**Hand-over after visit: rope-pulled pipeline mapping probe**

The customer surveys buried sewers and ducts and builds its own field equipment. Its crews need a gyroscopic probe that is pulled through a pipe by rope and records the route of the pipe's centreline. Maps of the older lines are poor, and new drilling has hit them. They plan 40 probes a year and will maintain them at their depots.

**The pipe**
- Bore 620 to 650 mm, often varying along one run. The record must follow the centreline throughout.
- Runs up to 300 m at up to 1 m/s. No power or data cable along the pipe.
- Ring weld beads up to 5 mm high, passed in both directions, since every run is repeated backwards.
- Standing water, sewage and silt. Electronics to IP68.

**The rope**
- 7 mm braided rope at each end, from winches that pull up to 1.5 kN. The rope twists under load.
- At the pipe's mouth the rope may leave the axis by 20 degrees under full pull.
- If the running gear catches at one point, the whole 1.5 kN can land there. The probe must still come out in one piece. Small wearing parts may be replaced afterwards.

**Measuring**
- Distance along the pipe in steps of 25 mm or finer, measured in the pipe. Slip must show in the record.
- 10 hours on one battery, which is changed on site with hand tools.

**Handling**
- One person lifts it into the pipe: 10 kg at most, without ropes.
- The access chamber leaves 1.4 m in line with the pipe, measured over the tow fittings with the ropes off.
- They have other bores too. The measuring part should separate from the running gear, so that it can be used with other sets later.

---

## What the pipe and rope ask

The bore changes by 30 mm, so the running gear must follow 15 mm of radius and keep the body central. The design loads are:

- **Rope lifted 20°:** 1,500 N gives 513 N across and 1,410 N along the axis.
- **Snag:** 1,500 N on one wheel or arm.
- **Bead:** a 5 mm step, met from either side.
- **Weight:** about 8.2 kg, or 40 N on each of two supports.

## Staying on the centreline

| Choice | Option | At the brief's limits | Result |
|---|---|---|---|
| Support | Trolley on the pipe's floor | Height to the axis changes 15 mm with bore, and silt adds to it | Rejected |
| | Three independently sprung legs per end | 60 N at 650 mm and 105 N at 620 mm means 3 N/mm a leg; 40 N then sags it 40 / (1.5 × 3) = 9 mm | Rejected |
| | Three legs per end, tied to one slider | All knees rise equally | Chosen |
| Distance | Count rope at the winch | 1% stretch over 300 m is 3 m | Rejected |
| | Two wheels in the pipe | A difference between them shows slip | Chosen |
| Rear axle, 18 mm | 316 stainless | 213 MPa against a yield of 205 | Rejected |
| | 17-4PH, H1150 | 213 MPa against 725 | Chosen |

A sealed 42 mm body, 490 mm long, sits between two wheel units whose wheel planes are 763 mm apart. Each unit screws off the body, so other bores can have other units.

## Legs that fold over a bead

Each leg has a 128 mm link on a fixed spider and a 108 mm link on a sliding one. They meet at a 115 mm wheel. The link roots stand at radius 172 mm. Slider travel gives bores of about 600 to 661 mm.

Each spring has a rate of 1.65 N/mm and is compressed 53 mm at a bore of 651 mm, which gives 88 N. The links' tangents are 1.94 and 1.13, so each wheel presses with 88 × 3.07 / 3 = 90 N. At 620 mm the spring gives 149 N and the tangents total 1.93, so the wheel has 96 N. The force hardly changes over the range.

On both units the fixed spider runs ahead and the wheels trail. A 5 mm bead touches the wheel 24° from the radius (tangent 0.45):

- **Forward:** 3 × 0.45 × 90 / (1 + 0.45 × 1.13) = about 80 N. At 620 mm, where the long link's tangent is 0.81, it takes 95 N.
- **Backward:** the sign changes, and it takes about 245 N.

Mirrored units would put leading wheels in both directions. I prefer the easy passage forward. Backward, a bead of 11 to 12 mm uses up the 1.5 kN pull. The legs lock where the step's tangent reaches 1 / 1.13, at a bead of about 14 mm.

## Slider and stops

An acetal bush runs on the axle, and the sleeve runs on an acetal spring seat. The guided length is about 150 mm overall at 651 mm bore; fully folded, the rear one falls to 94 mm. Holes in the sleeves let silt out.

When a unit leaves the pipe its legs snap open over up to 73 mm, with a mean spring force of 118 N: 8.6 J. The sleeve's skirt lands on the fixed spider, and a collar on the sleeve stops the sliding spider. The press fit does not have to take the blow. A hand guiding the unit out could be crushed under the skirt or between the links. Guards there would trap silt and hinder the folding, so labels on the front of each fixed spider and the back of each sliding one warn to hold the probe only by its body until the legs are open. The hazard stays open: a long-handled spacer that keeps skirt and fixed spider apart at the mouth has still to be designed. Backward entry needs it too, since open legs meet a 620 mm mouth as a 20 mm step and lock.

## Where the full pull goes

**Rear axle.** The clevis pin is 226.5 mm beyond the base block. 513 N × 226.5 mm on a 17.86 mm section gives 208 MPa, plus 6 MPa of pull. A ground pilot, 20 mm deep in the block, takes most of the bending, and an M12 stub takes the rest and the pull.

**Front axle.** It alone joins its unit to the body, so it is 30 mm aluminium in one piece with its flange. Where its cone ends, the lifted rope gives 513 × 321 / 2,614 = 63 MPa, with no help from the wheels. The 316 tow stud in its end is bent with 513 N × 84.5 mm = 43 N m at its 13.4 mm relief; with the pull, that is about 194 MPa, against 205, if the hub's play keeps it from helping. A snagged wheel gives about 144 MPa by estimate, against 240.

**Spider arm.** 1,500 N × 118 mm / (22 × 15² / 6) = 215 MPa. The long link's radial force, up to 1,500 × tan 52° = 1,920 N, adds 1,920 / (22 × 15) = 6 MPa, which makes 221 against 240. This sets the 15 mm plate. The pull also tips the rear spider about its flange's edge, with 1,500 × 197 × 44.5 / 2,445 = 5,380 N on the nearest M5 screw, or 379 MPa. The screws have no strength class yet; A4-80, with a yield of 600, must be specified.

**Knee screw.** A snag puts 750 N × 12.3 mm / 12.1 mm³ = 762 MPa on the 5 mm shoulder. The wall's reaction raises that to an estimated 925 MPa. The screw is therefore 17-4PH in H1025, with a yield of 1,000 MPa.

**Swivels.** A bronze-bushed jaw turns on a 12 mm journal at each end. The journal takes the side load. An M5 screw and heavy washer take only the pull: 1,500 / 14.2 = 106 MPa.

## Counting distance

The rear top wheel and the lower left one carry eight magnets each, 45 mm of travel apart. Two Hall switches a quarter pitch apart make that 11.3 mm steps with direction. At 1 m/s that is 89 steps a second, so the logger reads the switches 1,000 times a second. Both lower wheels can slip alike in silt, and the plug's four pins serve only two wheels, so the top wheel is counted in place of one lower wheel. If the probe rolls by a third of a turn, both counted wheels can run in silt again.

One 5 mm lead joins these two legs. Another runs from the left leg, under a clamp on the spider, along the body to an M8 plug. In each sensor block the leads are clamped and potted.

## Inside the sealed body

Battery, power board, logger, gyros and accelerometer lie in line. Three single-axis gyros sit on three square faces of one carrier. A 7.4 V, 2 Ah pack at 150 mA gives 2,000 / 150 = 13 h.

Both body ends and both tube joints have radial O-rings squeezed by a fifth. A unit is screwed in until its flange is tight, and one lock pin then bears in a groove that runs all round.

## Making 40 a year

No shape repays a mould or die at this volume. Plate outlines are laser cut, round parts are turned, and links are milled with inner corners that a small cutter can reach.

| Pieces | Material | Process |
|---|---|---|
| Spiders, clamps | 6061-T6 | Laser cut; all but the cable clamp then machined |
| Links, sensor blocks | 6061-T6 | Milled |
| Wheels, sleeves, front axle, base block, hub, tube | 6061-T6 | Turned |
| Sensor carrier | 6061-T6 | Turned, milled |
| Rear axle | 17-4PH | Turned, ground |
| Housing, nose, tow stud, jaws, lock pins, port cap, wheel spacers | 316 | Turned, some milled |
| Slider bushes, spring seats | Acetal | Turned |
| Swivel bushes | Phosphor bronze | Turned |
| Battery case, contact disc | ABS | Turned |
| Springs | 304 | Coiled |
| Circuit boards | FR4 | Etched, populated |

Bought parts are the sealed 688 wheel bearings, pivot screws and bushes, tyres, magnets, O-rings, connectors, sensor modules, cells, warning labels, clevis pins and tow links.

## Building and opening it

1. Fit contacts and sockets to the battery housing, then the loaded carrier, tube and nose.
2. Build each wheel unit outward from the piece that screws into the body. Wheels go into their links as finished pieces, and spiders come with their labels on.
3. Insert the battery, screw in both units and fit the lock pins.
4. Plug in and tape the lead, then fit the tow links.

For a battery change, the tape, plug and one lock pin come off and the rear unit unscrews. A knob on the case pulls the battery out.

## Check against the brief

- **Bore 620 to 650 mm, on the centreline:** range met, 600 to 661 mm. Centring is missed at the mouth under a fully loaded, lifted rope; elsewhere the error from play is to be tested.
- **5 mm beads both ways:** met by calculation, at most about 95 N forward and 245 N backward, without friction. Backward entry at a 620 mm mouth is not met until the spacer is designed.
- **1.5 kN, rope up to 20° off:** met by calculation, with little to spare in the tow stud; a proof pull is to follow.
- **Snag:** to be tested. The arm and knee screw have little margin, the spider screws need their strength class, and the wheel bearings will probably dent and need changing.
- **Twisting rope:** a swivel at each end; whether it turns freely under full pull is to be tested.
- **25 mm steps, slip visible:** 11.3 mm on two wheels by calculation; slip that both wheels share equally does not show, and even switching at 1 m/s is to be tested.
- **300 m at 1 m/s:** to be tested.
- **10 hours:** 13 h calculated, to be tested.
- **IP68:** to be tested, at a depth and time that the customer must name.
- **Battery on site:** met, but the rear unit must come off.
- **10 kg:** met by estimate, 8.2 kg.
- **1.4 m:** met, 1,185 mm over the tow links.
- **Separate measuring part:** met; both units unscrew and the lead unplugs, but another set needs its own counted wheels.
- **Depot upkeep:** met for the wheels; one screw and nut free each, complete with its bearings.

Weak spots remain. Backward, beads of about 14 mm lock the legs, so this set is for sound pipe. At the mouth, a fully loaded lifted rope (513 N) outweighs the wheels' total of 270 N, so readings there are not centred. The chambers at both ends still need a removable roller each, to hold the rope on the pipe's axis until the leading wheels reach the mouth; it is taken out with the rope slack. Where it stands, and how it is braced in the chamber against 2 × 1,500 × sin 10° = 521 N, has to be worked out. The sliders have no wipers; if they jam in a trial in silt, wipers must be added. Mapping accuracy rests on the gyro modules and must be proved in a known pipe. The rear axle and the pivot screws, which are of the same steel, should be rinsed after salt water. The model does not yet have the chamber rollers or the long-handled spacer.

design.py (build123d, millimetres) builds the pieces and their assembly, and ends with product, the parts list, where each made piece names the folder of its shop programs. Its other words: bodies: what moves as one, the first standing still; joins: how the copies of a body hold; joints: a tree, each at 0 in the pose drawn; stops: copies that meet at the end of a range; loops: pins that close a linkage; rolls: how it runs on the floor; springs: their two ends; cables: drawn only; order: each copy with the way it comes from, and how far; show: about six seconds of the product at work; along: threaded on before the wire is fixed; yearly: how many are made in a year; spec: the ratings, loads, sizes and flows of such a product. Part 1 of 3:

FILE: design.py
"""Rope-pulled gyroscopic pipeline mapping probe: a sealed measuring body between two three-legged centralisers."""
import math

from build123d import *


# ---------------------------------------------------------------- legs
LEG_ANGLES = (0, 120, 240)                  # from the top: top, right, left
ROOT_R, KNEE_R = 172, 268                   # pivots from the probe's axis
SHORT_LINK, LONG_LINK = 108, 128            # pivot to pivot
LINK_W, LINK_NARROW, LINK_DEEP, LINK_EDGE = 35, 25, 15, 0.5
LINK_STEP = (16, 21)                        # the short link narrows between these
ROOT_GAP, WHEEL_GAP, KNEE_GAP = 23.2, 13.1, 26.2        # each fork leaves 0.1 or 0.2 of play
ROOT_FLOOR, SHORT_FLOOR, LONG_FLOOR = 13, 44, 42        # where the slots end
SLOT_R, LEAD_IN = 2.6, 0.5
BOLT_D, BOLT_HOLE, BOLT_HEAD, BOLT_HEAD_T = 5, 5.1, 8, 4                    # shoulder screws: bushes, cheeks and wheel bear on the ground shoulder
BOLT_THREAD, BOLT_THREAD_L, BOLT_UNDER, BOLT_FLOAT = 4, 8, 0.02, 0.1        # the nut tightens on the shoulder, which is longer than the link is wide
BOLT_STEEL = "stainless steel 17-4PH"                                       # bought in condition H1025: at the knee the screw spans both forks, with the wheel on its middle
BUSH_D, BUSH_BORE, BUSH_L, BUSH_FLANGE, BUSH_LIP = 6, 5.06, 6, 10, 0.5      # pivot bushes

# ---------------------------------------------------------------- spiders
ARM_W, ARM_R, ARM_ROUND, HUB_FLAT, HUB_FILLET = 22, 180, 6, 35.5, 6         # each tip is rounded toward its link
SPIDER_T = 15                               # one arm bears the whole pull of 1.5 kN
FLAT_ANGLES = (30, 150, 270)                # the hub's flats, between the arms
ARM_ANGLES = tuple(90 + angle for angle in LEG_ANGLES)
SPIDER_SCREW, SPIDER_HOLE, SPIDER_SINK = 5, 5.5, 11.2                       # one at the root of each arm
KEY_R, KEY_SLOT = 16.5, 4.2                 # a notch in the odometer spider's bore, on the clamp's side
DOWEL_D, DOWEL_L, DOWEL_DRILL = 4, 12, 8    # clocks the spider by that notch, and stands half its length out of the base block
CLAMP_ANGLE, CLAMP_L, CLAMP_T, CLAMP_SCREWS, CLAMP_HOLE = 150, 60, 2, 49, 3.4
NOTCH_W, NOTCH_DEEP, NOTCH_PITCH, NOTCH_R = 12, 4.6, 28, 2.1                # the strip squeezes the lead by 0.4
CLAMP_TAP, CLAMP_DRILL = 7.5, 9
LABEL_L, LABEL_W, LABEL_T, LABEL_AT = 70, 18, 0.5, 105                      # hand warnings, on the top arms

# ---------------------------------------------------------------- wheels
WHEEL_D, TYRE_D, RIM_D, RIM_W, RIM_BEVEL = 115, 5, 111, 10, 1.5
DISH_D, DISH_R, WEB_T, HUB_D, HUB_W = 100, 2, 3, 20, 11
BEARING_BORE, BEARING_D, BEARING_W, BEARING_INNER, BEARING_SHOULDER = 8, 16, 5, 10.6, 13.5      # seats for sealed 688-2RS bearings
BEARING_SEAT = BEARING_D - 0.01             # M7: the outer rings turn with the wheel
SPACER_SEAT = BEARING_BORE + 0.005          # k5
# A flanged spacer is pressed into each bearing while its inner ring lies on the anvil, and ends short of the ring's far face. The bearing then goes into the wheel by its outer ring.
SPACER_D, SPACER_T, SPACER_SHORT = 10, 1, 0.2
MAGNETS, MAGNET_R, MAGNET_D, MAGNET_T, MAGNET_HOLE = 8, 23, 5, 2, 5.1       # 45 mm of travel a magnet

# ---------------------------------------------------------------- odometer pick-off, in its link's coordinates
SENSOR_GAP = 1.5
SENSOR_TAIL, SENSOR_TO, SENSOR_LIP, SENSOR_BEVEL = 46, 111, 2, 4
SENSOR_SCREWS, SENSOR_TAP, SENSOR_DRILL = (75, 92), 5, 6
POCKET_W, POCKET_DEEP, POCKET_TO, POCKET_R = 12, 5.5, 109, 2.1
HALL_L, HALL_W, HALL_T, HALL_AT, HALL_PARTS = 26, 11, 0.8, 95, 1.3
HALL_PADS, HALL_ROWS = 85.5, 5.6            # where the cores are soldered, in a row for each lead
# Behind the link and clear of the wheel's rim the block has a thick head. The leads enter it straight, under a clamp that centres them for the pour, and end in 2 mm of resin all round.
LEAD_D, LEAD_PITCH, LEAD_END, CORES_D = 5, 6.5, 65, 2.2
HEAD_FACE, HEAD_TO, HEAD_W, HEAD_MID, HEAD_SLOPE, HEAD_R = 3, 70, 24, -15, 18, 6.5
WELL_W, WELL_DEEP, WELL_TO, FUNNEL = 16, 9, 68, (63, 76, 84)                # the cores cross from the well to the board through a funnel
GRIP_W, GRIP_PLAY, GRIP_T, GRIP_SCREWS, GRIP_HOLE, GRIP_SINK, GRIP_SQUEEZE = 8, 0.2, 2.5, 17, 2.2, 4.5, 0.5     # the leads' clamp
SENSOR_FACE, CHEEK_MID = RIM_W / 2 + SENSOR_GAP, (KNEE_GAP + LINK_W) / 4
POCKET_FLOOR, WELL_FLOOR, RESIN_TOP, WELL_FROM = KNEE_GAP / 2 - POCKET_DEEP, KNEE_GAP / 2 - WELL_DEEP, KNEE_GAP / 2 - 0.1, SENSOR_TAIL + GRIP_W
GRIP_SEAT = RESIN_TOP - GRIP_T
LEAD_X, LEAD_ZS = GRIP_SEAT + GRIP_SQUEEZE - LEAD_D / 2, (HEAD_MID + LEAD_PITCH / 2, HEAD_MID - LEAD_PITCH / 2)

# ---------------------------------------------------------------- axles and sliders
# On both units the fixed spider runs ahead and the slider behind it, so that the wheels trail and a weld bead folds the legs.
# Drawn back, the wheels lead and climb beads of 11 mm at most: centralisers are for sound pipe, and higher beads call for a bottom-running carriage.
# The slider is guided at both ends, 150 apart: by its bush on the axle, and by its sleeve on the spring seat.
FLANGE_D, FLANGE_T, BOSS_D, BOSS_TOP, SPIDER_PCD = 50, 16, 26, 33, 39
TIP_THREAD, TIP_PITCH, TIP_RELIEF = 16, 2, 4
RUN_PLAY, SEAT_PLAY = 0.14, 0.02            # off a shaft: where a bush runs, and where a pilot carries bending
# The rear axle is a cantilever of high-strength stainless. Its ground pilot carries the rope's side load into the base block; its M12 stub takes the pull.
AXLE_STEEL = "stainless steel 17-4PH"                                       # bar to ASTM A564, bought in condition H1150
AXLE_D, AXLE_L, AXLE_THREAD_L = 18, 228, 27                                 # length to the end of the M16 thread
AXLE_ROOT, AXLE_STUB, AXLE_PILOT = 12, 16, 20
AXLE_FLATS, AXLE_FLATS_L, AXLE_FLATS_AT = 15, 10, 189                       # for a spanner, under the spring seat
# The front axle alone joins its unit to the body, and is one piece with its flange and thread. The whole pull on one wheel bends it with 376 N m, 144 MPa.
FRONT_AXLE_D, FRONT_ROOT_D, FRONT_ROOT_L, FRONT_PILOT = 30, 36, 16, 28
FRONT_Z, HUB_SET = 273, 4                   # from the body's end to the hub's flange; the hub slides so far on its pilot to set the spring
FRONT_FLANGE_D, FRONT_BOSS_D, FRONT_PCD, HUB_THREAD_L = 60, 36, 50, 16
STUD_ROOT, STUD_COLLAR, STUD_COLLAR_T, STUD_FLATS, STUD_TAP, STUD_DRILL = 24, 22, 6, 19, 27, 30.5       # the tow stud in the front axle's end
REAMED_OVER = 0.03                          # the bore of a bush that its press closes again
BLOCK_TAP, BLOCK_DRILL, SCREW_TAP, SCREW_DRILL = 19, 23, 11.5, 13.5
# Out of the pipe the legs snap open: the sleeve's skirt passes over the boss and lands on the fixed spider, and its collar stops the sliding one, which is pressed on with retaining compound.
# collar, shank in the spider, bore that runs on the seat, bore round the spring, tail, seat of the bush, barrel behind the collar, bore of the skirt
REAR_SLEEVE, FRONT_SLEEVE = (38, 33, 28.5, 28, 33, 22, 33, BOSS_D + 1), (54, 50, 42.25, 41, 45, 35, 48, FRONT_BOSS_D + 1)
SLEEVE_COLLAR_T, SKIRT_L, SLEEVE_PASS = 4, 4, 0.2                           # the mouth is so much under the shank, and passes through the spider
SLEEVE_OUT, SLEEVE_SEAM, SEAM_W, SEAM_DEEP = 43, 32, 2, 0.8
SLEEVE_IN, SLEEVE_FLOOR, SLEEVE_RUN = 104.5, 10, 42
DRAIN_D, DRAIN_AT = 3, 11.5
FLUSH_D, FLUSH_AT = 8, 8                    # silt leaves by holes at each floor of a sleeve
GUIDE_STUB_L, GUIDE_FLANGE_T, GUIDE_L = 11, 3, 29                           # slider bush, which stays clear of the boss
SEAT_D, SEAT_T, SPIGOT_WALL, SPIGOT_L, SEAT_RECESS_L = 28.3, 28, 1.75, 37, 26               # the front seat has the body's diameter
REAR_SPRING, FRONT_SPRING, SPRING_FREE = (27, 2.5, 14), (40, 3, 8.5), 160   # outside, wire, coils: both 1.65 N/mm, 88 N as they stand
NUT_AF, NUT_T, NUT_COLLAR, NUT_BACK = 24, 14.8, 4.8, 24                     # its nylon insert keeps the setting; it bears this far from the thread's end

# ---------------------------------------------------------------- tow gear
JAW_D, JAW_L, JAW_SLOT, JAW_FLOOR, JAW_PIN, JAW_PLAY = 20, 41, 6, 24, 34, 0.5
JAW_BORE, JAW_SEAT, JAW_COUNTERBORE = 14, 13, 15.5
JOURNAL_D, JOURNAL_L, THRUST_D, THRUST_T = 12, 15.1, 15.2, 1.5              # the axle's own tip carries the rope's side load
TIP_SCREW, TIP_TAP, TIP_DRILL, WASHER_BORE, WASHER_D, WASHER_T = 5, 11.5, 13.5, 5.3, 15, 2      # a screw and a DIN 7349 washer take the pull alone
CLEVIS_D, CLEVIS_L, CLEVIS_HOLE, CLEVIS_EYE, RING_R, RING_WIRE = 6, 24, 6.1, 20.4, 7.5, 0.9
CLEVIS_HEAD, CLEVIS_HEAD_T, CLEVIS_CROSS = 10, 2, 1.6                       # ISO 2341
SHACKLE_BAR, SHACKLE_R, SHACKLE_STRAIGHT = 5, 9, 26
ROPE_D, KNOT_D, KNOT_AT, KNOT_END, BINDING_D, BINDING_L = 7, 26, 26, 38, 14, 46
ROPE_LIFT = 20                              # degrees by which the rope leaves the axis at the pipe's mouth, under the full pull
TOW_POSES = ((14, 13, 27, 33), (70, 18, 24, 20))

# ---------------------------------------------------------------- measuring body, from its battery end
BODY_D, BODY_L, COLLAR_D, COLLAR_L = 42, 490, 50, 25
END_PILOT, END_PILOT_L, END_THREAD, END_PITCH, END_L = 42, 9, 36, 1.5, 30
END_HOLLOW, END_HOLLOW_L = 24, 15
CORD, GROOVE_W, GROOVE_DEEP = 2, 2.65, 1.6  # O-rings, squeezed by a fifth
SEAL_RING, SEAL_BORE, CARRIER_RING, CARRIER_GROOVE_DEEP = 35, 38.5, 32.5, 1.75              # the carrier's ring passes inside the crests of the tube's thread
# A wheel unit is screwed in until its flange is tight. Its O-ring lies in a groove and seals radially, in a bore behind the lock holes, and keeps the thread dry.
END_GROOVE, END_LAND_TO, END_GAP, END_LEAD_IN, END_LEAD_IN_L = 12.3, 16.5, 0.5, 40, 2
FIT = 0.05                                  # a pilot's play, off the shaft
PRESS = 0.03                                # a pressed metal shank's interference
PRESS_SLEEVE, PRESS_PLASTIC = 0.06, 0.08    # and that of the sleeve, and of its acetal bush
# The lock pin screws through any of the collar's holes. Its cone bears on the inner flank of a vee groove, wherever the thread has stopped, so that the flange cannot back off.
LOCK_AT, LOCK_ANGLES = 5, (90, 210, 330)
VEE_AT, VEE_DEEP, VEE_FLOOR = 4.5, 2, 1.5
LOCK_HEAD, LOCK_HEAD_T, LOCK_THREAD, LOCK_PITCH, LOCK_TIP, LOCK_L, LOCK_RELIEF = 10, 4, 6, 0.75, 1, 7.5, 1.5
BAY_D, BAY_FLOOR = 33, 118                  # battery bay
RECESS_FROM, RECESS_TO, RECESS_FLOOR = 122, 174, 5
SPANNER_FROM, SPANNER_FLOOR = 146, 2.5      # the floor steps down, so that a ring spanner swings on the odometer socket
HOUSING_L, NOSE_L = 182, 35                 # what stands outside the tube
TUBE_BORE, TUBE_SEAL_L, TUBE_THREAD, TUBE_PITCH, TUBE_THREAD_TO, TUBE_GROOVE = 36, 9, 38, 1, 22, 3
TUBE_SEAT, TUBE_SEAT_L = 36.4, 35           # bored true with the thread, round the snout and the carrier's ring
TUBE_LEAD_IN, TUBE_LEAD_IN_L = 37.4, 1.5    # leads that ring from the thread's relief into the seat
SNOUT_D, SNOUT_L, SNOUT_BORE, NOSE_HOLLOW_L, NOSE_FLOOR = 35.6, 32, 31, 18, 33
DUCT_D, DUCT_Y, SOCKET_Y, PORT_AT = 13, -5.5, 11.3, 134
CAP_D, CAP_L, CAP_THREAD, CAP_TAP, CAP_BORE_L, PORT_FLANGE_T = 15, 12.5, 12, 8.2, 10.2, 3
PORT_NOSE, PORT_RIM, PORT_MOUTH, CAP_SEAL_T = 9, 10.5, 8.3, 1.5             # a disc behind the cap's thread seals on the port's rim, squeezed by a fifth
SOCKET_THREAD, SOCKET_SHANK, SOCKET_FLATS, PORT_SHANK, PORT_FLATS = 8, 8, 10, 6, 15
TAPE_FROM, TAPE_W, TAPE_T = 68, 25, 0.3
TUBE_L = BODY_L - HOUSING_L - NOSE_L

# ---------------------------------------------------------------- battery
CASE_D, CASE_L, CASE_BORE, CASE_TAIL, CASE_STEP, CASE_AT = 32.6, 80, 27.5, 2, 23, 33
CASE_BOSS, CUSHION = 2.5, 4                 # the ring behind the case, squeezed by a quarter, holds its rim on the contact disc
KNOB_D, KNOB_L, KNOB_WAIST, KNOB_WAIST_L = 14, 16, 9, 6                     # to pull it out by; wrong way round, it keeps the base block off its thread
PACK_D, PACK_L, DISC_D, BOARD_T = 27, 73, 29, 1.6
CONTACT_T, CONTACT_D, CONTACT_OUT, CONTACT_YS = 5, 2, 1, (0, -8)            # the pins stand at their working height
CASE_SEAT = CASE_L - CONTACT_OUT - BOARD_T

# ---------------------------------------------------------------- sensor carrier, from its rear end
CARRIER_D, CARRIER_L, CARRIER_PILOT_L, CARRIER_DUCT, CARRIER_DISC = 35, 228, 12, 22, 8
CARRIER_SCREWS, CARRIER_SCREW_AT, CARRIER_SCREW_R, SNOUT_SINK = (45, 135, 225, 315), 6, 17.6, 6
CARRIER_PLAY = 0.16                         # the four sunk screws centre it
TRAY_FROM, TRAY_TO, DECK, RELIEF, LEDGE = 18, 195, -4, 3, 7
BOARD_W, BOARD_INSET, BOARD_HOLE, BOARD_R = 30, 3.5, 2.7, 2
POWER_L, POWER_AT, LOGGER_L, LOGGER_AT = 40, 39, 82, 102
BOARD_TAP, BOARD_DRILL = 5.2, 6
MODULE_L, MODULE_W, MODULE_H, MODULE_EAR, MODULE_CAN, MODULE_PITCH = 24, 16, 8, 3, 14, 19
MODULE_ATS, MODULE_TAP, MODULE_DRILL = (157, 182, 207.5), 6, 7
WIRE_HOLE, WIRE_HOLE_X, LEAD_BEND = 8, 11, 13                               # the roll gyro's plug passes
POWER_PLUGS = {"J1": (-14, 0), "J2": (13.5, 0)}
LOGGER_PLUGS = {"J1": (-36.5, 0), "J2": (-29.5, -7), "J3": (-29.5, 6), "J4": (30, 7), "J5": (23.5, 7), "J6": (30, -7), "J7": (23.5, -7)}
BATTERY_PADS = ((-2.1, 11.3), (2.1, 11.3))
CARRIER_AT = HOUSING_L + SNOUT_L - CARRIER_PILOT_L
CARRIER_GROOVE = CARRIER_L - (CARRIER_DISC + GROOVE_W) / 2
BOARDS = ((POWER_L, POWER_AT), (LOGGER_L, LOGGER_AT))

# ---------------------------------------------------------------- what follows from these; z runs from the back of the fixed spider's flange toward the slider
RISE = KNEE_R - ROOT_R
SHORT_RUN, LONG_RUN = (math.sqrt(link ** 2 - RISE ** 2) for link in (SHORT_LINK, LONG_LINK))
SPAN = SHORT_RUN + LONG_RUN
FIXED_Z = FLANGE_T + SPIDER_T / 2
SLIDER_Z = FIXED_Z + SPAN
AXLE_Z = BOSS_TOP - AXLE_PILOT - AXLE_STUB
FRONT_END = FRONT_Z - HUB_SET                                   # from the body's end to the front axle's
HUB_NECK = STUD_COLLAR_T + HUB_THREAD_L                         # what the hub stands out beyond its flange
TIP_ZS = [AXLE_Z + AXLE_L, FRONT_Z + HUB_NECK + NUT_BACK]       # from the body's ends to those of the M16 threads
STUD_L = TIP_ZS[1] - FRONT_END + STUD_ROOT
NUT_Z = TIP_ZS[0] - NUT_BACK
GUIDE_Z = SLIDER_Z - SLEEVE_IN + SLEEVE_FLOOR - GUIDE_STUB_L
SPRING_Z, SEAT_Z = GUIDE_Z + GUIDE_STUB_L + GUIDE_FLANGE_T, NUT_Z - SEAT_T
SPRING_FITTED = SEAT_Z - SPRING_Z
FRONT_SEAT_T = FRONT_Z - SEAT_Z - FLANGE_T
OPENING = SLIDER_Z - SLEEVE_IN - SKIRT_L - FLANGE_T - SPIDER_T  # the slider's travel to a bore of 661
FOLDING = SEAT_Z - SPIGOT_L - GUIDE_Z - GUIDE_L                 # and to one of 600
VEE_ROOT = END_PILOT - FIT - 2 * VEE_DEEP
LOCK_LIFT = (VEE_ROOT + LOCK_TIP - VEE_FLOOR - COLLAR_D) / 2 + LOCK_AT - VEE_AT + LOCK_L       # the pin's head over the collar, with its cone on the flank
AXIS_H = (KNEE_R + RIM_D / 2 - RIM_BEVEL) * math.sin(math.radians(30)) + RIM_W / 2 * math.cos(math.radians(30))


def link_angles(span):
    """The short and the long link's angle to the axis, with the spiders that far apart."""
    run = (span ** 2 + SHORT_LINK ** 2 - LONG_LINK ** 2) / (2 * span)
    return math.degrees(math.acos(run / SHORT_LINK)), math.degrees(math.acos((span - run) / LONG_LINK))


SHORT_ANGLE, LONG_ANGLE = link_angles(SPAN)


# ================================================================ outlines of the turned pieces: (diameter, z) or (diameter, z, chamfer)
def broken(corners):
    """The outline with its chamfers cut."""
    out = []
    for k, (d, z, *size) in enumerate(corners):
        if not size:
            out.append((d, z))
            continue
        for near in (corners[k - 1], corners[(k + 1) % len(corners)]):
            share = size[0] / math.hypot((near[0] - d) / 2, near[1] - z)
            out.append((d + (near[0] - d) * share, z + (near[1] - z) * share))
    return out


def half_section(corners):
    return Plane.XZ * Sketch([Face(Wire.make_polygon([(d / 2, z, 0) for d, z in broken(corners)]))])


def band(d0, d1, z0, z1):
    """The section of a groove or a ring."""
    return half_section([(d0, z0), (d1, z0), (d1, z1), (d0, z1)])


def radial(angle, r, z):
    """A plane at radius r whose normal points outward."""
    way = Vector(1, 0, 0).rotate(Axis.Z, angle)
    return Plane(way * r + Vector(0, 0, z), x_dir=(0, 0, 1), z_dir=way)


def drilled(d, depth, core=None):
    """A blind hole down from z = 0 with the drill's point; a tapped one stands at its major diameter to its own depth, and below that goes on as core = (diameter, depth)."""
    point_d, point_z = core or (d, depth)
    steps = [(d, -depth), (point_d, -depth), (point_d, -point_z)] if core else [(d, -depth)]
    with BuildPart() as hole:
        revolve(half_section([(0, 0), (d, 0), *steps, (0, -point_z - 0.3 * point_d)]))
    return hole.part


# what screws into either end of the body, up to its flange
UNIT_END = [(0, END_HOLLOW_L - END_L), (END_HOLLOW, END_HOLLOW_L - END_L), (END_HOLLOW, -END_L), (END_THREAD, -END_L, 1.2), (END_THREAD, -END_LAND_TO), (SEAL_BORE - FIT, -END_LAND_TO, 0.3), (SEAL_BORE - FIT, -END_PILOT_L),
            (END_PILOT - FIT, -END_PILOT_L, 0.3), (END_PILOT - FIT, 0), (FLANGE_D, 0, 0.5), (FLANGE_D, FLANGE_T, 0.5)]
UNIT_GROOVES = [(END_THREAD - 2.4, -END_LAND_TO - GROOVE_W, -END_LAND_TO), (SEAL_BORE - 2 * GROOVE_DEEP, -END_GROOVE - GROOVE_W, -END_GROOVE)]      # root, from, to
BLOCK_OUTLINE = [*UNIT_END, (BOSS_D - FIT, FLANGE_T), (BOSS_D - FIT, BOSS_TOP, 0.8), (AXLE_D, BOSS_TOP, 0.5), (AXLE_D, BOSS_TOP - AXLE_PILOT), (0, BOSS_TOP - AXLE_PILOT)]
FRONT_STEP = FRONT_END - BOSS_TOP
FRONT_AXLE_OUTLINE = [*UNIT_END, (FRONT_ROOT_D, FLANGE_T), (FRONT_AXLE_D - RUN_PLAY, FLANGE_T + FRONT_ROOT_L), (FRONT_AXLE_D - RUN_PLAY, FRONT_STEP, 0.6), (FRONT_PILOT - FIT, FRONT_STEP),
                      (FRONT_PILOT - FIT, FRONT_END, 0.6), (0, FRONT_END)]
HUB_OUTLINE = [(TIP_THREAD, -HUB_NECK, 0.5), (FRONT_BOSS_D, -HUB_NECK, 2), (FRONT_BOSS_D, 0), (FRONT_FLANGE_D, 0, 0.8), (FRONT_FLANGE_D, FLANGE_T, 0.5), (FRONT_BOSS_D - FIT, FLANGE_T), (FRONT_BOSS_D - FIT, BOSS_TOP, 0.8),
               (FRONT_PILOT, BOSS_TOP, 0.5), (FRONT_PILOT, -STUD_COLLAR_T), (TIP_THREAD, -STUD_COLLAR_T)]


def tow_tip(length):
    """The end of the M16 thread, and the swivel's journal."""
    journal, cone = JOURNAL_D - FIT, (TIP_THREAD - JOURNAL_D + FIT) / 2
    return [(TIP_THREAD, length + JAW_PLAY - cone), (journal, length + JAW_PLAY), (journal, length + JOURNAL_L, 0.3), (0, length + JOURNAL_L)]


AXLE_RUN, AXLE_SEAT, AXLE_RUN_FROM, AXLE_RUN_TO = AXLE_D - RUN_PLAY, AXLE_D - SEAT_PLAY, AXLE_STUB + AXLE_PILOT - 0.5, AXLE_L - AXLE_THREAD_L - TIP_RELIEF
AXLE_OUTLINE = [(0, 0), (AXLE_ROOT, 0, 1.2), (AXLE_ROOT, AXLE_STUB), (AXLE_SEAT, AXLE_STUB, 0.3), (AXLE_SEAT, AXLE_RUN_FROM), (AXLE_RUN, AXLE_RUN_FROM), (AXLE_RUN, AXLE_RUN_TO, 0.5), (TIP_THREAD, AXLE_RUN_TO), *tow_tip(AXLE_L)]
AXLE_GROOVES = [(AXLE_ROOT - 2.6, AXLE_STUB - 3, AXLE_STUB), (TIP_THREAD - 2.6, AXLE_RUN_TO, AXLE_RUN_TO + TIP_RELIEF)]
STUD_SHOULDER = STUD_ROOT + STUD_COLLAR_T
STUD_OUTLINE = [(0, 0), (TIP_THREAD, 0, 1.4), (TIP_THREAD, STUD_ROOT), (STUD_COLLAR, STUD_ROOT, 0.3), (STUD_COLLAR, STUD_SHOULDER, 0.3), (TIP_THREAD, STUD_SHOULDER), *tow_tip(STUD_L)]
STUD_GROOVES = [(TIP_THREAD - 2.6, z, z + TIP_RELIEF) for z in (STUD_ROOT - TIP_RELIEF, STUD_SHOULDER)]

FLOOR_Z = SLEEVE_FLOOR - SLEEVE_IN


def sleeve_outline(collar, shank, bore, spring_bore, tail, stub, barrel, skirt):
    """A wide sleeve steps down behind the length that runs on the seat."""
    outside, end, behind = shank - SLEEVE_PASS, -SLEEVE_IN - SKIRT_L, -SPIDER_T / 2 - SLEEVE_COLLAR_T
    step = [(tail, -SLEEVE_RUN - 4), (barrel, -SLEEVE_RUN - 4, 1)] * (barrel > tail)
    return [(stub, FLOOR_Z), (stub, -SLEEVE_IN, 0.5), (skirt, -SLEEVE_IN), (skirt, end, 0.3), (tail, end, 0.3), *step, (barrel, behind), (collar, behind, 0.5), (collar, -SPIDER_T / 2, 0.3),
            (shank + PRESS_SLEEVE, -SPIDER_T / 2), (shank + PRESS_SLEEVE, SPIDER_T / 2), (outside, SPIDER_T / 2 + 1),
            (outside, SLEEVE_OUT, 0.6), (bore, SLEEVE_OUT, 0.3), (bore, -SLEEVE_RUN), (spring_bore, -SLEEVE_RUN), (spring_bore, FLOOR_Z)]


SEAM = (REAR_SLEEVE[1] - SLEEVE_PASS - 2 * SEAM_DEEP, SLEEVE_SEAM, SLEEVE_SEAM + SEAM_W)
# holes between the arms: (diameter, the sleeve's radius there, z)
REAR_DRAINS = [(DRAIN_D, REAR_SLEEVE[1] / 2, DRAIN_AT), (FLUSH_D, REAR_SLEEVE[4] / 2, FLOOR_Z + FLUSH_AT)]
FRONT_DRAINS = [(FLUSH_D, FRONT_SLEEVE[6] / 2, FLUSH_D / 2 + 1 - SLEEVE_RUN), (FLUSH_D, FRONT_SLEEVE[4] / 2, FLOOR_Z + FLUSH_AT)]


def guide_outline(axle_d, sleeve_sizes):
    bore, spigot, flange, stub = axle_d + REAMED_OVER, axle_d + 2 * SPIGOT_WALL, sleeve_sizes[3] - 0.5, sleeve_sizes[5] + PRESS_PLASTIC
    return [(bore, 0, 0.3), (stub, 0, 0.6), (stub, GUIDE_STUB_L), (flange, GUIDE_STUB_L, 0.3), (flange, GUIDE_STUB_L + GUIDE_FLANGE_T, 0.3),
            (spigot, GUIDE_STUB_L + GUIDE_FLANGE_T), (spigot, GUIDE_L, 0.5), (bore, GUIDE_L, 0.3)]


def seat_outline(axle_d, d, length):
    spigot = axle_d + 2 * SPIGOT_WALL
    return [(d, 0, 0.5), (d, length, 0.8), (spigot, length), (spigot, length + SPIGOT_L, 0.5), (axle_d + REAMED_OVER, length + SPIGOT_L, 0.3)]


SEAT_OUTLINE = [(AXLE_D + REAMED_OVER, 0, 0.3), *seat_outline(AXLE_D, SEAT_D, SEAT_T)]
SEAT_RECESS = FRONT_ROOT_D + 1              # clears the front axle's root
FRONT_SEAT_OUTLINE = [(FRONT_AXLE_D + REAMED_OVER, SEAT_RECESS_L, 0.5), (SEAT_RECESS, SEAT_RECESS_L), (SEAT_RECESS, 0, 0.3), *seat_outline(FRONT_AXLE_D, BODY_D, FRONT_SEAT_T)]

JAW_OUTLINE = [(JAW_BORE, 0, 0.3), (JAW_D, 0, 0.6), (JAW_D, JAW_L, 1.5), (JAW_COUNTERBORE, JAW_L, 0.3), (JAW_COUNTERBORE, JAW_SEAT), (JAW_BORE, JAW_SEAT, 0.15)]

THRUST_BORE = JOURNAL_D + REAMED_OVER
THRUST_OUTLINE = [(THRUST_BORE, 0, 0.3), (JAW_BORE + PRESS, 0, 0.3), (JAW_BORE + PRESS, JAW_SEAT), (THRUST_D, JAW_SEAT), (THRUST_D, JAW_SEAT + THRUST_T), (THRUST_BORE, JAW_SEAT + THRUST_T)]

WHEEL_OUTLINE = [(BEARING_SEAT, -HUB_W / 2, 0.3), (HUB_D, -HUB_W / 2), (HUB_D, -RIM_W / 2), (RIM_D, -RIM_W / 2, RIM_BEVEL), (RIM_D, RIM_W / 2, RIM_BEVEL), (HUB_D, RIM_W / 2), (HUB_D, HUB_W / 2),
                 (BEARING_SEAT, HUB_W / 2, 0.3), (BEARING_SEAT, SPACER_T / 2), (BEARING_SHOULDER, SPACER_T / 2), (BEARING_SHOULDER, -SPACER_T / 2), (BEARING_SEAT, -SPACER_T / 2)]

SPACER_FROM = HUB_W / 2 - BEARING_W + SPACER_SHORT
SPACER_OUTLINE = [(BOLT_HOLE, SPACER_FROM, 0.3), (SPACER_SEAT, SPACER_FROM, 0.3), (SPACER_SEAT, HUB_W / 2), (SPACER_D, HUB_W / 2), (SPACER_D, HUB_W / 2 + SPACER_T, 0.3), (BOLT_HOLE, HUB_W / 2 + SPACER_T, 0.3)]

LOCK_CONE = (LOCK_THREAD - LOCK_TIP) / 2 - LOCK_L
LOCK_OUTLINE = [(0, -LOCK_L), (LOCK_TIP, -LOCK_L), (LOCK_THREAD, LOCK_CONE), (LOCK_THREAD, 0), (LOCK_HEAD, 0, 0.3), (LOCK_HEAD, LOCK_HEAD_T, 0.5), (0, LOCK_HEAD_T)]
LOCK_GROOVES = [(LOCK_THREAD - 1, -LOCK_RELIEF, 0)]

CAP_OUTLINE = [(CAP_THREAD, 0), (CAP_D, 0, 0.3), (CAP_D, CAP_L, 0.6), (0, CAP_L), (0, CAP_BORE_L), (CAP_THREAD, CAP_BORE_L)]
CAP_RELIEF = (CAP_THREAD + 0.3, CAP_TAP, CAP_BORE_L)

MOUTH_STEP, MOUTH_THREAD = END_PILOT_L + END_GAP, END_LAND_TO + END_GAP
MOUTH = [(BAY_D, END_L + 1, 0.3), (END_THREAD, END_L + 1), (END_THREAD, MOUTH_THREAD), (SEAL_BORE, MOUTH_THREAD), (SEAL_BORE, MOUTH_STEP + END_LEAD_IN_L), (END_LEAD_IN, MOUTH_STEP), (END_PILOT, MOUTH_STEP), (END_PILOT, 0, 0.5),
         (COLLAR_D, 0, 0.5), (COLLAR_D, COLLAR_L), (BODY_D, COLLAR_L + 2)]
MOUTH_RELIEF = (END_THREAD + 0.5, END_L - 2, END_L + 1)


def tube_spigot(at):
    return [(BODY_D, at, 0.3), (SEAL_BORE - FIT, at), (SEAL_BORE - FIT, at + TUBE_SEAL_L), (TUBE_THREAD, at + TUBE_SEAL_L), (TUBE_THREAD, at + TUBE_THREAD_TO, 0.8)]


def spigot_grooves(at):
    return [(SEAL_BORE - 2 * GROOVE_DEEP, at + TUBE_GROOVE, at + TUBE_GROOVE + GROOVE_W), (TUBE_THREAD - 1.6, at + TUBE_SEAL_L, at + TUBE_SEAL_L + 2)]


HOUSING_OUTLINE = [(0, BAY_FLOOR), (BAY_D, BAY_FLOOR), *MOUTH, *tube_spigot(HOUSING_L), (SNOUT_D, HOUSING_L + TUBE_THREAD_TO), (SNOUT_D, HOUSING_L + SNOUT_L, 0.5),
                   (SNOUT_BORE, HOUSING_L + SNOUT_L, 0.5), (SNOUT_BORE, HOUSING_L), (0, HOUSING_L)]
NOSE_OUTLINE = [(0, NOSE_FLOOR), (BAY_D, NOSE_FLOOR), *MOUTH, *tube_spigot(NOSE_L), (SNOUT_BORE, NOSE_L + TUBE_THREAD_TO, 0.5), (SNOUT_BORE, NOSE_L + TUBE_THREAD_TO - NOSE_HOLLOW_L), (0, NOSE_L + TUBE_THREAD_TO - NOSE_HOLLOW_L)]

TUBE_END = [(TUBE_BORE, TUBE_SEAT_L + 1), (TUBE_SEAT, TUBE_SEAT_L), (TUBE_SEAT, TUBE_THREAD_TO + 3 + TUBE_LEAD_IN_L), (TUBE_LEAD_IN, TUBE_THREAD_TO + 3), (TUBE_THREAD, TUBE_THREAD_TO + 3),
            (TUBE_THREAD, TUBE_SEAL_L + 1), (SEAL_BORE, TUBE_SEAL_L + 1), (SEAL_BORE, 0, 0.5), (BODY_D, 0, 0.3)]
TUBE_OUTLINE = TUBE_END + [(d, TUBE_L - z, *c) for d, z, *c in reversed(TUBE_END)]
TUBE_RELIEF = (TUBE_THREAD + 0.4, TUBE_THREAD_TO, TUBE_THREAD_TO + 3)

CARRIER_OUTLINE = [(0, TRAY_FROM + 1), (CARRIER_DUCT, TRAY_FROM + 1), (CARRIER_DUCT, 0, 0.5), (SNOUT_BORE - CARRIER_PLAY, 0, 0.5), (SNOUT_BORE - CARRIER_PLAY, CARRIER_PILOT_L), (CARRIER_D, CARRIER_PILOT_L, 0.3), (CARRIER_D, CARRIER_L, 0.6), (0, CARRIER_L)]
CARRIER_GROOVES = [(TUBE_SEAT - 2 * CARRIER_GROOVE_DEEP, CARRIER_GROOVE, CARRIER_GROOVE + GROOVE_W)]

CASE_OUTLINE = [(0, -KNOB_L), (KNOB_D, -KNOB_L, 0.5), (KNOB_D, -CASE_BOSS), (CASE_STEP, -CASE_BOSS), (CASE_STEP, 0), (CASE_D, 0), (CASE_D, CASE_L, 0.3), (DISC_D + 0.2, CASE_L), (DISC_D + 0.2, CASE_SEAT),
                (CASE_BORE, CASE_SEAT), (CASE_BORE, CASE_TAIL), (0, CASE_TAIL)]
CASE_GROOVES = [(KNOB_WAIST, 3 - KNOB_L, 3 - KNOB_L + KNOB_WAIST_L)]
CONTACT_OUTLINE = [(0, 0), (BAY_D - 0.1, 0, 0.3), (BAY_D - 0.1, CONTACT_T, 0.8), (0, CONTACT_T)]


# ================================================================ spiders
def spider_corners():
    """The outline, anticlockwise: four corners an arm."""
    root = (HUB_FLAT - ARM_W / 2 * math.cos(math.radians(30))) / math.sin(math.radians(30))
    arm = [(ARM_W / 2, root), (ARM_W / 2, ARM_R), (-ARM_W / 2, ARM_R), (-ARM_W / 2, root)]
    return [tuple(Vector(p).rotate(Axis.Z, angle))[:2] for angle in LEG_ANGLES for p in arm]


def spider(bore):
    with BuildPart() as part:
        with BuildSketch() as outline:
            Polygon(*spider_corners(), align=None)
            fillet([v for v in outline.vertices() if math.hypot(v.X, v.Y) < ARM_R / 2], HUB_FILLET)
        extrude(amount=SPIDER_T / 2, both=True)
        fillet([e for e in part.edges().group_by(Axis.Z)[-1] if math.hypot(e.center().X, e.center().Y) > ROOT_R], ARM_ROUND)
        Hole(bore / 2)
        chamfer([e for e in part.edges().filter_by(GeomType.CIRCLE) if abs(e.radius - bore / 2) < 0.01], 0.3)
        with PolarLocations(ROOT_R, len(LEG_ANGLES), 90):      # reamed H7 for the pivot bushes
            Cylinder(BUSH_D / 2, 2 * ARM_W, rotation=(90, 0, 0), mode=Mode.SUBTRACT)
    return part.part


def make_sliding_spider():
    return spider(REAR_SLEEVE[1])


def make_front_sliding_spider():
    return spider(FRONT_SLEEVE[1])


def screwed_spider(bore, circle):
    with BuildPart() as part:
        add(spider(bore))
        with Locations((0, 0, SPIDER_T / 2)), PolarLocations(circle / 2, len(ARM_ANGLES), ARM_ANGLES[0]):
            CounterSinkHole(SPIDER_HOLE / 2, SPIDER_SINK / 2, counter_sink_angle=90)
    return part.part


def make_fixed_spider():
    return screwed_spider(FRONT_BOSS_D, FRONT_PCD)


def make_odometer_spider():
    """The fixed spider of the rear unit: two notches take the lead under a clamp strip, and one in the bore takes the dowel."""
    with BuildPart() as part:
        add(screwed_spider(BOSS_D, SPIDER_PCD))
        with BuildSketch(Plane.XY.rotated((0, 0, CLAMP_ANGLE))):
            with Locations((HUB_FLAT, 0)), GridLocations(0, NOTCH_PITCH, 1, 2):
                RectangleRounded(2 * NOTCH_DEEP, NOTCH_W, NOTCH_R)
            SlotCenterPoint((KEY_R / 2, 0), (KEY_R, 0), KEY_SLOT)
        extrude(amount=SPIDER_T, both=True, mode=Mode.SUBTRACT)
        with Locations(radial(CLAMP_ANGLE, HUB_FLAT, 0)), GridLocations(0, CLAMP_SCREWS, 1, 2):
            add(drilled(3, CLAMP_TAP, (2.5, CLAMP_DRILL)), mode=Mode.SUBTRACT)
    return part.part


def make_cable_clamp():
    with BuildPart() as part:
        with BuildSketch():
            RectangleRounded(SPIDER_T, CLAMP_L, 1)
            with GridLocations(0, CLAMP_SCREWS, 1, 2):
                Circle(CLAMP_HOLE / 2, mode=Mode.SUBTRACT)
        extrude(amount=CLAMP_T)
    return part.part


# ================================================================ links: the root pivot is the x axis, y runs to the knee
def fork(gap, floor, tip, more=0):
    """A slot from its floor out through the link's tip, with a lead-in at the mouth; more: wider all round."""
    way = math.copysign(1, tip - floor)
    half, floor = gap / 2 + more, floor - way * more
    side = [(half, floor), (half, tip - way * LEAD_IN), (half + 2 * LEAD_IN, tip + way * LEAD_IN)]
    with BuildSketch() as slot:
        Polygon(*side, *[(-x, y) for x, y in reversed(side)], align=None)
        fillet([v for v in slot.vertices() if abs(v.Y - floor) < 0.01], SLOT_R + more)
    return slot.sketch


def link(length, knee_gap, knee_floor, knee_hole, narrow=False):
    with BuildPart() as part:
        with BuildSketch(Plane.YZ):
            SlotCenterPoint((length / 2, 0), (0, 0), LINK_DEEP)
        extrude(amount=LINK_W / 2, both=True)
        chamfer([e for face in part.faces().filter_by(Axis.X) for e in face.edges()], LINK_EDGE)
        if narrow:
            with BuildSketch():
                Polygon((LINK_W / 2, LINK_STEP[0]), (LINK_W / 2, length + LINK_DEEP), (LINK_NARROW / 2, length + LINK_DEEP), (LINK_NARROW / 2, LINK_STEP[1]), align=None)
                mirror(about=Plane.YZ)
            extrude(amount=LINK_DEEP, both=True, mode=Mode.SUBTRACT)
            chamfer([e for e in part.edges() if abs(abs(e.center().X) - LINK_NARROW / 2) < 0.01 and e.center().Y > LINK_STEP[1] + 1], LINK_EDGE)
        with BuildSketch(Plane.YZ):
            Circle(BOLT_HOLE / 2)
            with Locations((length, 0)):
                Circle(knee_hole / 2)
        extrude(amount=LINK_W, both=True, mode=Mode.SUBTRACT)
        for gap, floor, tip in ((ROOT_GAP, ROOT_FLOOR, -LINK_DEEP / 2), (knee_gap, knee_floor, length + LINK_DEEP / 2)):
            extrude(fork(gap, floor, tip), amount=LINK_DEEP, both=True, mode=Mode.SUBTRACT)
            for side in (-1, 1):                                 # the fork's edges are chamfered on both faces
                loft([Pos(0, 0, side * (LINK_DEEP / 2 - LINK_EDGE + more)) * fork(gap, floor, tip, more) for more in (0, 2 * LINK_EDGE)], ruled=True, mode=Mode.SUBTRACT)
    return part.part


def make_short_link():
    return link(SHORT_LINK, WHEEL_GAP, SHORT_FLOOR, BUSH_D, narrow=True)


def make_long_link():
    return link(LONG_LINK, KNEE_GAP, LONG_FLOOR, BOLT_HOLE)


def make_sensor_link():
    with BuildPart() as part:
        add(make_long_link())
        with Locations(*[(CHEEK_MID, y, LINK_DEEP / 2) for y in SENSOR_SCREWS]):
            add(drilled(2, SENSOR_TAP, (1.6, SENSOR_DRILL)), mode=Mode.SUBTRACT)
    return part.part


# corners (y, z) or (y, z, radius), anticlockwise
HEAD_LOW, HEAD_HIGH, WELL_LOW, WELL_HIGH = (HEAD_MID + side * width / 2 for width in (HEAD_W, WELL_W) for side in (-1, 1))
SENSOR_OUTLINE = [(SENSOR_TAIL, HEAD_LOW, 1), (HEAD_TO, HEAD_LOW), (HEAD_TO + HEAD_SLOPE, -LINK_DEEP / 2, HEAD_R), (SENSOR_TO, -LINK_DEEP / 2), (SENSOR_TO, LINK_DEEP / 2 + 0.4),
                  (SENSOR_TO - SENSOR_BEVEL, LINK_DEEP / 2 + SENSOR_LIP), (SENSOR_TAIL, LINK_DEEP / 2 + SENSOR_LIP)]

POCKET_OUTLINE = [(WELL_FROM, WELL_LOW, POCKET_R), (WELL_TO, WELL_LOW, POCKET_R), (FUNNEL[2], -POCKET_W / 2), (POCKET_TO, -POCKET_W / 2, POCKET_R), (POCKET_TO, POCKET_W / 2, POCKET_R),
                  (FUNNEL[1], POCKET_W / 2, POCKET_R), (FUNNEL[0], WELL_HIGH), (WELL_FROM, WELL_HIGH, POCKET_R)]
WELL_OUTLINE = [(y, z, POCKET_R) for y, z in ((WELL_FROM, WELL_LOW), (WELL_TO - 1, WELL_LOW), (WELL_TO - 1, WELL_HIGH), (WELL_FROM, WELL_HIGH))]
GRIP_OUTLINE = [(SENSOR_TAIL - 4, HEAD_LOW - 4), (WELL_FROM, HEAD_LOW - 4), (WELL_FROM, WELL_LOW), (WELL_FROM + 6, WELL_LOW, POCKET_R), (WELL_FROM + 6, WELL_HIGH, POCKET_R), (WELL_FROM, WELL_HIGH),
                (WELL_FROM, HEAD_HIGH + 3, POCKET_R), (SENSOR_TAIL - 4, HEAD_HIGH + 3)]
GRIP_PLACE = Location(Plane.YZ) * Pos(SENSOR_TAIL + GRIP_W / 2, HEAD_MID, GRIP_SEAT)
GRIP_HOLES = [Pos(0, side * GRIP_SCREWS / 2, 0) for side in (-1, 1)]
# each lead's cores, from its jacket's end to their row of pads
CORE_RUNS = [(Vector(LEAD_X + 0.5, LEAD_END - 1, z), Vector(POCKET_FLOOR + HALL_T + CORES_D / 2, HALL_PADS, side * HALL_ROWS / 2)) for z, side in zip(LEAD_ZS, (1, -1))]


def side_sketch(corners, x):
    with BuildSketch(Plane.YZ.offset(x)) as outline:
        Polygon(*[corner[:2] for corner in corners], align=None)
        for y, z, *radius in corners:
            if radius:
                fillet(outline.vertices().sort_by_distance((y, z, 0))[0], radius[0])
    return outline.sketch


def make_sensor_block():
    """Hangs by its lip on the link's cheek, and holds the Hall switches beside the magnets."""
    with BuildPart() as part:
        extrude(side_sketch(SENSOR_OUTLINE, HEAD_FACE), amount=LINK_W / 2 - HEAD_FACE, dir=(1, 0, 0))
        with Locations((KNEE_GAP / 2, 0, LINK_DEEP / 2)):        # room for the cheek
            Box(LINK_W, LONG_LINK, LONG_LINK, align=(Align.MIN, Align.MIN, Align.MAX), mode=Mode.SUBTRACT)
        for y, z in ((HEAD_TO, HEAD_LOW), (0, HEAD_HIGH)):       # and for the wheel, all round the head
            with Locations((SENSOR_FACE, y, z)):
                Box(LINK_W, LONG_LINK, LONG_LINK, align=(Align.MAX, Align.MIN, Align.MIN), mode=Mode.SUBTRACT)
        for corners, floor in ((POCKET_OUTLINE, POCKET_FLOOR), (WELL_OUTLINE, WELL_FLOOR), (GRIP_OUTLINE, GRIP_SEAT)):
            extrude(side_sketch(corners, floor), amount=WELL_DEEP, dir=(1, 0, 0), mode=Mode.SUBTRACT)
        with BuildSketch(Plane.XZ.offset(-SENSOR_TAIL)):         # a round-bottomed groove for each lead
            for z in LEAD_ZS:
                SlotCenterPoint((GRIP_SEAT, z), (LEAD_X, z), LEAD_D)
        extrude(amount=-GRIP_W - 1, mode=Mode.SUBTRACT)
        with Locations(*[GRIP_PLACE * spot for spot in GRIP_HOLES]):
            Hole(1, GRIP_SEAT - HEAD_FACE)
        with Locations(*[(CHEEK_MID, y, LINK_DEEP / 2) for y in SENSOR_SCREWS]):
            Hole(1.1)
    return part.part


def make_lead_clamp():
    with BuildPart() as part:
        with BuildSketch():
            RectangleRounded(GRIP_W - GRIP_PLAY, HEAD_W, 1)
        extrude(amount=GRIP_T)
        with Locations(*[spot * Pos(0, 0, GRIP_T) for spot in GRIP_HOLES]):
            CounterSinkHole(GRIP_HOLE / 2, GRIP_SINK / 2, counter_sink_angle=90)
    return part.part


HALL_PLACE = Location(Plane.YZ) * Pos(HALL_AT, 0, POCKET_FLOOR)


def make_hall_board():
    with BuildPart() as part:
        with BuildSketch():
            RectangleRounded(HALL_L, HALL_W, BOARD_R)
        extrude(amount=HALL_T)
    return part.part


def potting(leads):
    """leads: how many enter it."""
    with BuildPart() as part:
        for corners, floor in ((POCKET_OUTLINE, POCKET_FLOOR), (WELL_OUTLINE, WELL_FLOOR)):
            extrude(side_sketch(corners, floor), amount=RESIN_TOP - floor, dir=(1, 0, 0))
        add(HALL_PLACE * make_hall_board(), mode=Mode.SUBTRACT)
        with Locations(HALL_PLACE):                              # the resin flows round the board's parts
            Box(HALL_L - 1.6, HALL_W - 1, HALL_T + HALL_PARTS, align=(Align.CENTER, Align.CENTER, Align.MIN), mode=Mode.SUBTRACT)
        with BuildSketch(Plane.XZ.offset(-WELL_FROM)):
            with Locations(*[(LEAD_X, z) for z in LEAD_ZS[:leads]]):
                Circle(LEAD_D / 2)
        extrude(amount=WELL_FROM - LEAD_END, mode=Mode.SUBTRACT)
        for start, end in CORE_RUNS[:leads]:
            with Locations(Plane(start, z_dir=end - start)):
                Cylinder(CORES_D / 2 + FIT, (end - start).length, align=(Align.CENTER, Align.CENTER, Align.MIN), mode=Mode.SUBTRACT)
    return part.part


def make_end_potting():
    return potting(1)


def make_through_potting():
    return potting(2)


# ================================================================ wheels
def make_wheel():
    with BuildPart() as part:
        revolve(half_section(WHEEL_OUTLINE))
        with BuildSketch(Plane.XZ):                              # the tyre's groove
            SlotCenterPoint((WHEEL_D / 2, 0), ((WHEEL_D - TYRE_D) / 2, 0), TYRE_D)
        revolve(mode=Mode.SUBTRACT)
        with BuildSketch(Plane.XZ):                              # the dished side
            with Locations((HUB_D / 2, RIM_W / 2 - WEB_T)):
                RectangleRounded((DISH_D - HUB_D) / 2, 2 * RIM_W, DISH_R, align=(Align.MIN, Align.MAX))
        revolve(mode=Mode.SUBTRACT)
    return part.part


def make_odometer_wheel():
    with BuildPart() as part:
        add(make_wheel())
        with Locations((0, 0, RIM_W / 2)), PolarLocations(MAGNET_R, MAGNETS):
            Hole(MAGNET_HOLE / 2, MAGNET_T)
    return part.part


def make_wheel_spacer():
    return turned(SPACER_OUTLINE)


# ================================================================ axle, slider and swivel
def turned(outline, grooves=(), reliefs=()):
    """A turned piece with its grooves outside and its thread reliefs inside."""
    with BuildPart() as part:
        revolve(half_section(outline))
        for root, z0, z1 in grooves:
            revolve(band(root, 2 * root, z0, z1), mode=Mode.SUBTRACT)
        for d, z0, z1 in reliefs:
            revolve(band(0, d, z0, z1), mode=Mode.SUBTRACT)
    return part.part


BLOCK_SCREWS, HUB_SCREWS = ([Rot(0, 0, angle) * Pos(circle / 2, 0, FLANGE_T) for angle in ARM_ANGLES] for circle in (SPIDER_PCD, FRONT_PCD))
DOWEL = Rot(0, 0, CLAMP_ANGLE) * Pos(KEY_R, 0, FLANGE_T)


def unit_end(outline):
    """A piece that screws into the body: thread relief, O-ring groove, and the lock pin's vee."""
    with BuildPart() as part:
        add(turned(outline, UNIT_GROOVES))
        rim = VEE_ROOT + 2 * VEE_DEEP + 2
        revolve(half_section([(d, side * (VEE_FLOOR + d - VEE_ROOT) / 2 - VEE_AT) for d, side in ((VEE_ROOT, -1), (rim, -1), (rim, 1), (VEE_ROOT, 1))]), mode=Mode.SUBTRACT)
    return part.part


def make_base_block():
    with BuildPart() as part:
        add(unit_end(BLOCK_OUTLINE))
        with Locations((0, 0, BOSS_TOP - AXLE_PILOT)):
            add(drilled(AXLE_ROOT, BLOCK_TAP, (10.2, BLOCK_DRILL)), mode=Mode.SUBTRACT)
        with Locations(*BLOCK_SCREWS):
            add(drilled(SPIDER_SCREW, SCREW_TAP, (4.2, SCREW_DRILL)), mode=Mode.SUBTRACT)
        with Locations(DOWEL):                                   # reamed
            add(drilled(DOWEL_D, DOWEL_DRILL), mode=Mode.SUBTRACT)
    return part.part


def make_spider_hub():
    """Carries the front unit's fixed spider on the axle's pilot, and screws along the tow stud; the nut locks it with the legs in line with the rear ones."""
    with BuildPart() as part:
        add(turned(HUB_OUTLINE))
        with Locations(*HUB_SCREWS):
            add(drilled(SPIDER_SCREW, SCREW_TAP, (4.2, SCREW_DRILL)), mode=Mode.SUBTRACT)
    return part.part


def tow_shaft(outline, grooves, length, flats, flats_l, flats_at):
    """Ends in the swivel's journal, and has two flats by which it is screwed in."""
    with BuildPart() as part:
        add(turned(outline, grooves))
        with Locations((0, 0, length + JOURNAL_L)):
            add(drilled(TIP_SCREW, TIP_TAP, (4.2, TIP_DRILL)), mode=Mode.SUBTRACT)
        with Locations((0, 0, flats_at)), GridLocations(0, 2 * flats, 1, 2):
            Box(2 * flats, flats, flats_l, mode=Mode.SUBTRACT)
    return part.part


def make_axle():
    return tow_shaft(AXLE_OUTLINE, AXLE_GROOVES, AXLE_L, AXLE_FLATS, AXLE_FLATS_L, AXLE_FLATS_AT)


def make_tow_stud():
    return tow_shaft(STUD_OUTLINE, STUD_GROOVES, STUD_L, STUD_FLATS, STUD_COLLAR_T, STUD_ROOT + STUD_COLLAR_T / 2)


def make_front_axle():
    with BuildPart() as part:
        add(unit_end(FRONT_AXLE_OUTLINE))
        with Locations((0, 0, FRONT_END)):
            add(drilled(TIP_THREAD, STUD_TAP, (TIP_THREAD - TIP_PITCH, STUD_DRILL)), mode=Mode.SUBTRACT)
    return part.part


def sleeve(sizes, drains, grooves=()):
    with BuildPart() as part:
        add(turned(sleeve_outline(*sizes), grooves))
        for d, r, z in drains:
            with Locations(*[radial(angle, r, z) for angle in FLAT_ANGLES]):
                Hole(d / 2, d / 2 + 2)
    return part.part


def make_spring_sleeve():
    """Houses the rear spring and runs on its seat; it passes over nut and swivel as the legs fold."""
    return sleeve(REAR_SLEEVE, REAR_DRAINS, [SEAM])


def make_front_sleeve():
    """Houses the front spring and runs back along its seat, toward the body, as the legs fold."""
    return sleeve(FRONT_SLEEVE, FRONT_DRAINS)


def make_slider_bush():
    return turned(guide_outline(AXLE_D, REAR_SLEEVE))


def make_front_bush():
    return turned(guide_outline(FRONT_AXLE_D, FRONT_SLEEVE))


def make_spring_seat():
    return turned(SEAT_OUTLINE)


def make_front_seat():
    return turned(FRONT_SEAT_OUTLINE)


def coil(outside, wire, _):
    return ring(outside - 2 * wire, outside, SPRING_FITTED)


def make_spring():
    return coil(*REAR_SPRING)


def make_front_spring():
    return coil(*FRONT_SPRING)


def make_swivel_jaw():
    with BuildPart() as part:
        add(turned(JAW_OUTLINE))
        with Locations((0, 0, JAW_FLOOR)):
            Box(2 * JAW_D, JAW_SLOT, JAW_L, align=(Align.CENTER, Align.CENTER, Align.MIN), mode=Mode.SUBTRACT)
        with Locations(radial(90, JAW_D / 2, JAW_PIN)):
            Hole(CLEVIS_HOLE / 2)
    return part.part


def make_swivel_bush():
    return turned(THRUST_OUTLINE)


# ================================================================ measuring body
LOCKS = [Location(radial(angle, COLLAR_D / 2, LOCK_AT)) for angle in LOCK_ANGLES]


def make_battery_housing():
    with BuildPart() as part:
        add(turned(HOUSING_OUTLINE, spigot_grooves(HOUSING_L), [MOUTH_RELIEF]))
        for floor, start in ((RECESS_FLOOR, RECESS_FROM), (SPANNER_FLOOR, SPANNER_FROM)):      # recess for the port's cap and the plug
            with Locations((0, floor, start)):
                Box(COLLAR_D, COLLAR_D, RECESS_TO - start, align=(Align.CENTER, Align.MIN, Align.MIN), mode=Mode.SUBTRACT)
        with Locations((0, DUCT_Y, HOUSING_L)):                  # duct from the battery bay
            Hole(DUCT_D / 2, HOUSING_L - BAY_FLOOR)
        with Locations((0, SOCKET_Y, HOUSING_L)):                # M8 x 1 for the odometer socket
            Hole(SOCKET_THREAD / 2, HOUSING_L - RECESS_TO)
        with Locations(radial(90, RECESS_FLOOR, PORT_AT)):       # M12 x 1 for the control port
            Hole(CAP_THREAD / 2, RECESS_FLOOR - DUCT_Y)
        with Locations(*LOCKS):
            Hole(LOCK_THREAD / 2, 5)
        with Locations(*[radial(angle, SNOUT_D / 2, CARRIER_AT + CARRIER_SCREW_AT) for angle in CARRIER_SCREWS]):
            CounterSinkHole(BOARD_HOLE / 2, SNOUT_SINK / 2, 4, counter_sink_angle=90)
    return part.part


def make_nose_piece():
    with BuildPart() as part:
        add(turned(NOSE_OUTLINE, spigot_grooves(NOSE_L), [MOUTH_RELIEF]))
        with Locations(*LOCKS):
            Hole(LOCK_THREAD / 2, 5)
    return part.part


def make_body_tube():
    d, z0, z1 = TUBE_RELIEF
    return turned(TUBE_OUTLINE, reliefs=[(d, z0, z1), (d, TUBE_L - z1, TUBE_L - z0)])


def make_lock_pin():
    return turned(LOCK_OUTLINE, LOCK_GROOVES)


def make_port_cap():
    return turned(CAP_OUTLINE, reliefs=[CAP_RELIEF])


def board_holes(length):
    return [(sx * (length / 2 - BOARD_INSET), sy * (BOARD_W / 2 - BOARD_INSET)) for sx in (-1, 1) for sy in (-1, 1)]


def deck(z):
    """A place on the carrier's deck: x along the probe, z up."""
    return Location(Plane((0, DECK, z), x_dir=(0, 0, 1), z_dir=(0, 1, 0)))


# yaw gyro and accelerometer on the deck, pitch gyro on the web, roll gyro on the end face
MODULE_PLACES = [deck(MODULE_ATS[0]), deck(MODULE_ATS[1]), Location(Plane((DECK, 0, MODULE_ATS[2]), x_dir=(0, 0, -1), z_dir=(1, 0, 0))), Pos(0, 0, CARRIER_L) * Rot(0, 0, -90)]
MODULE_SCREWS = [place * Pos(side * MODULE_PITCH / 2, 0, 0) for place in MODULE_PLACES for side in (-1, 1)]
BOARD_SCREWS = [deck(at) * Pos(x, y, 0) for length, at in BOARDS for x, y in board_holes(length)]
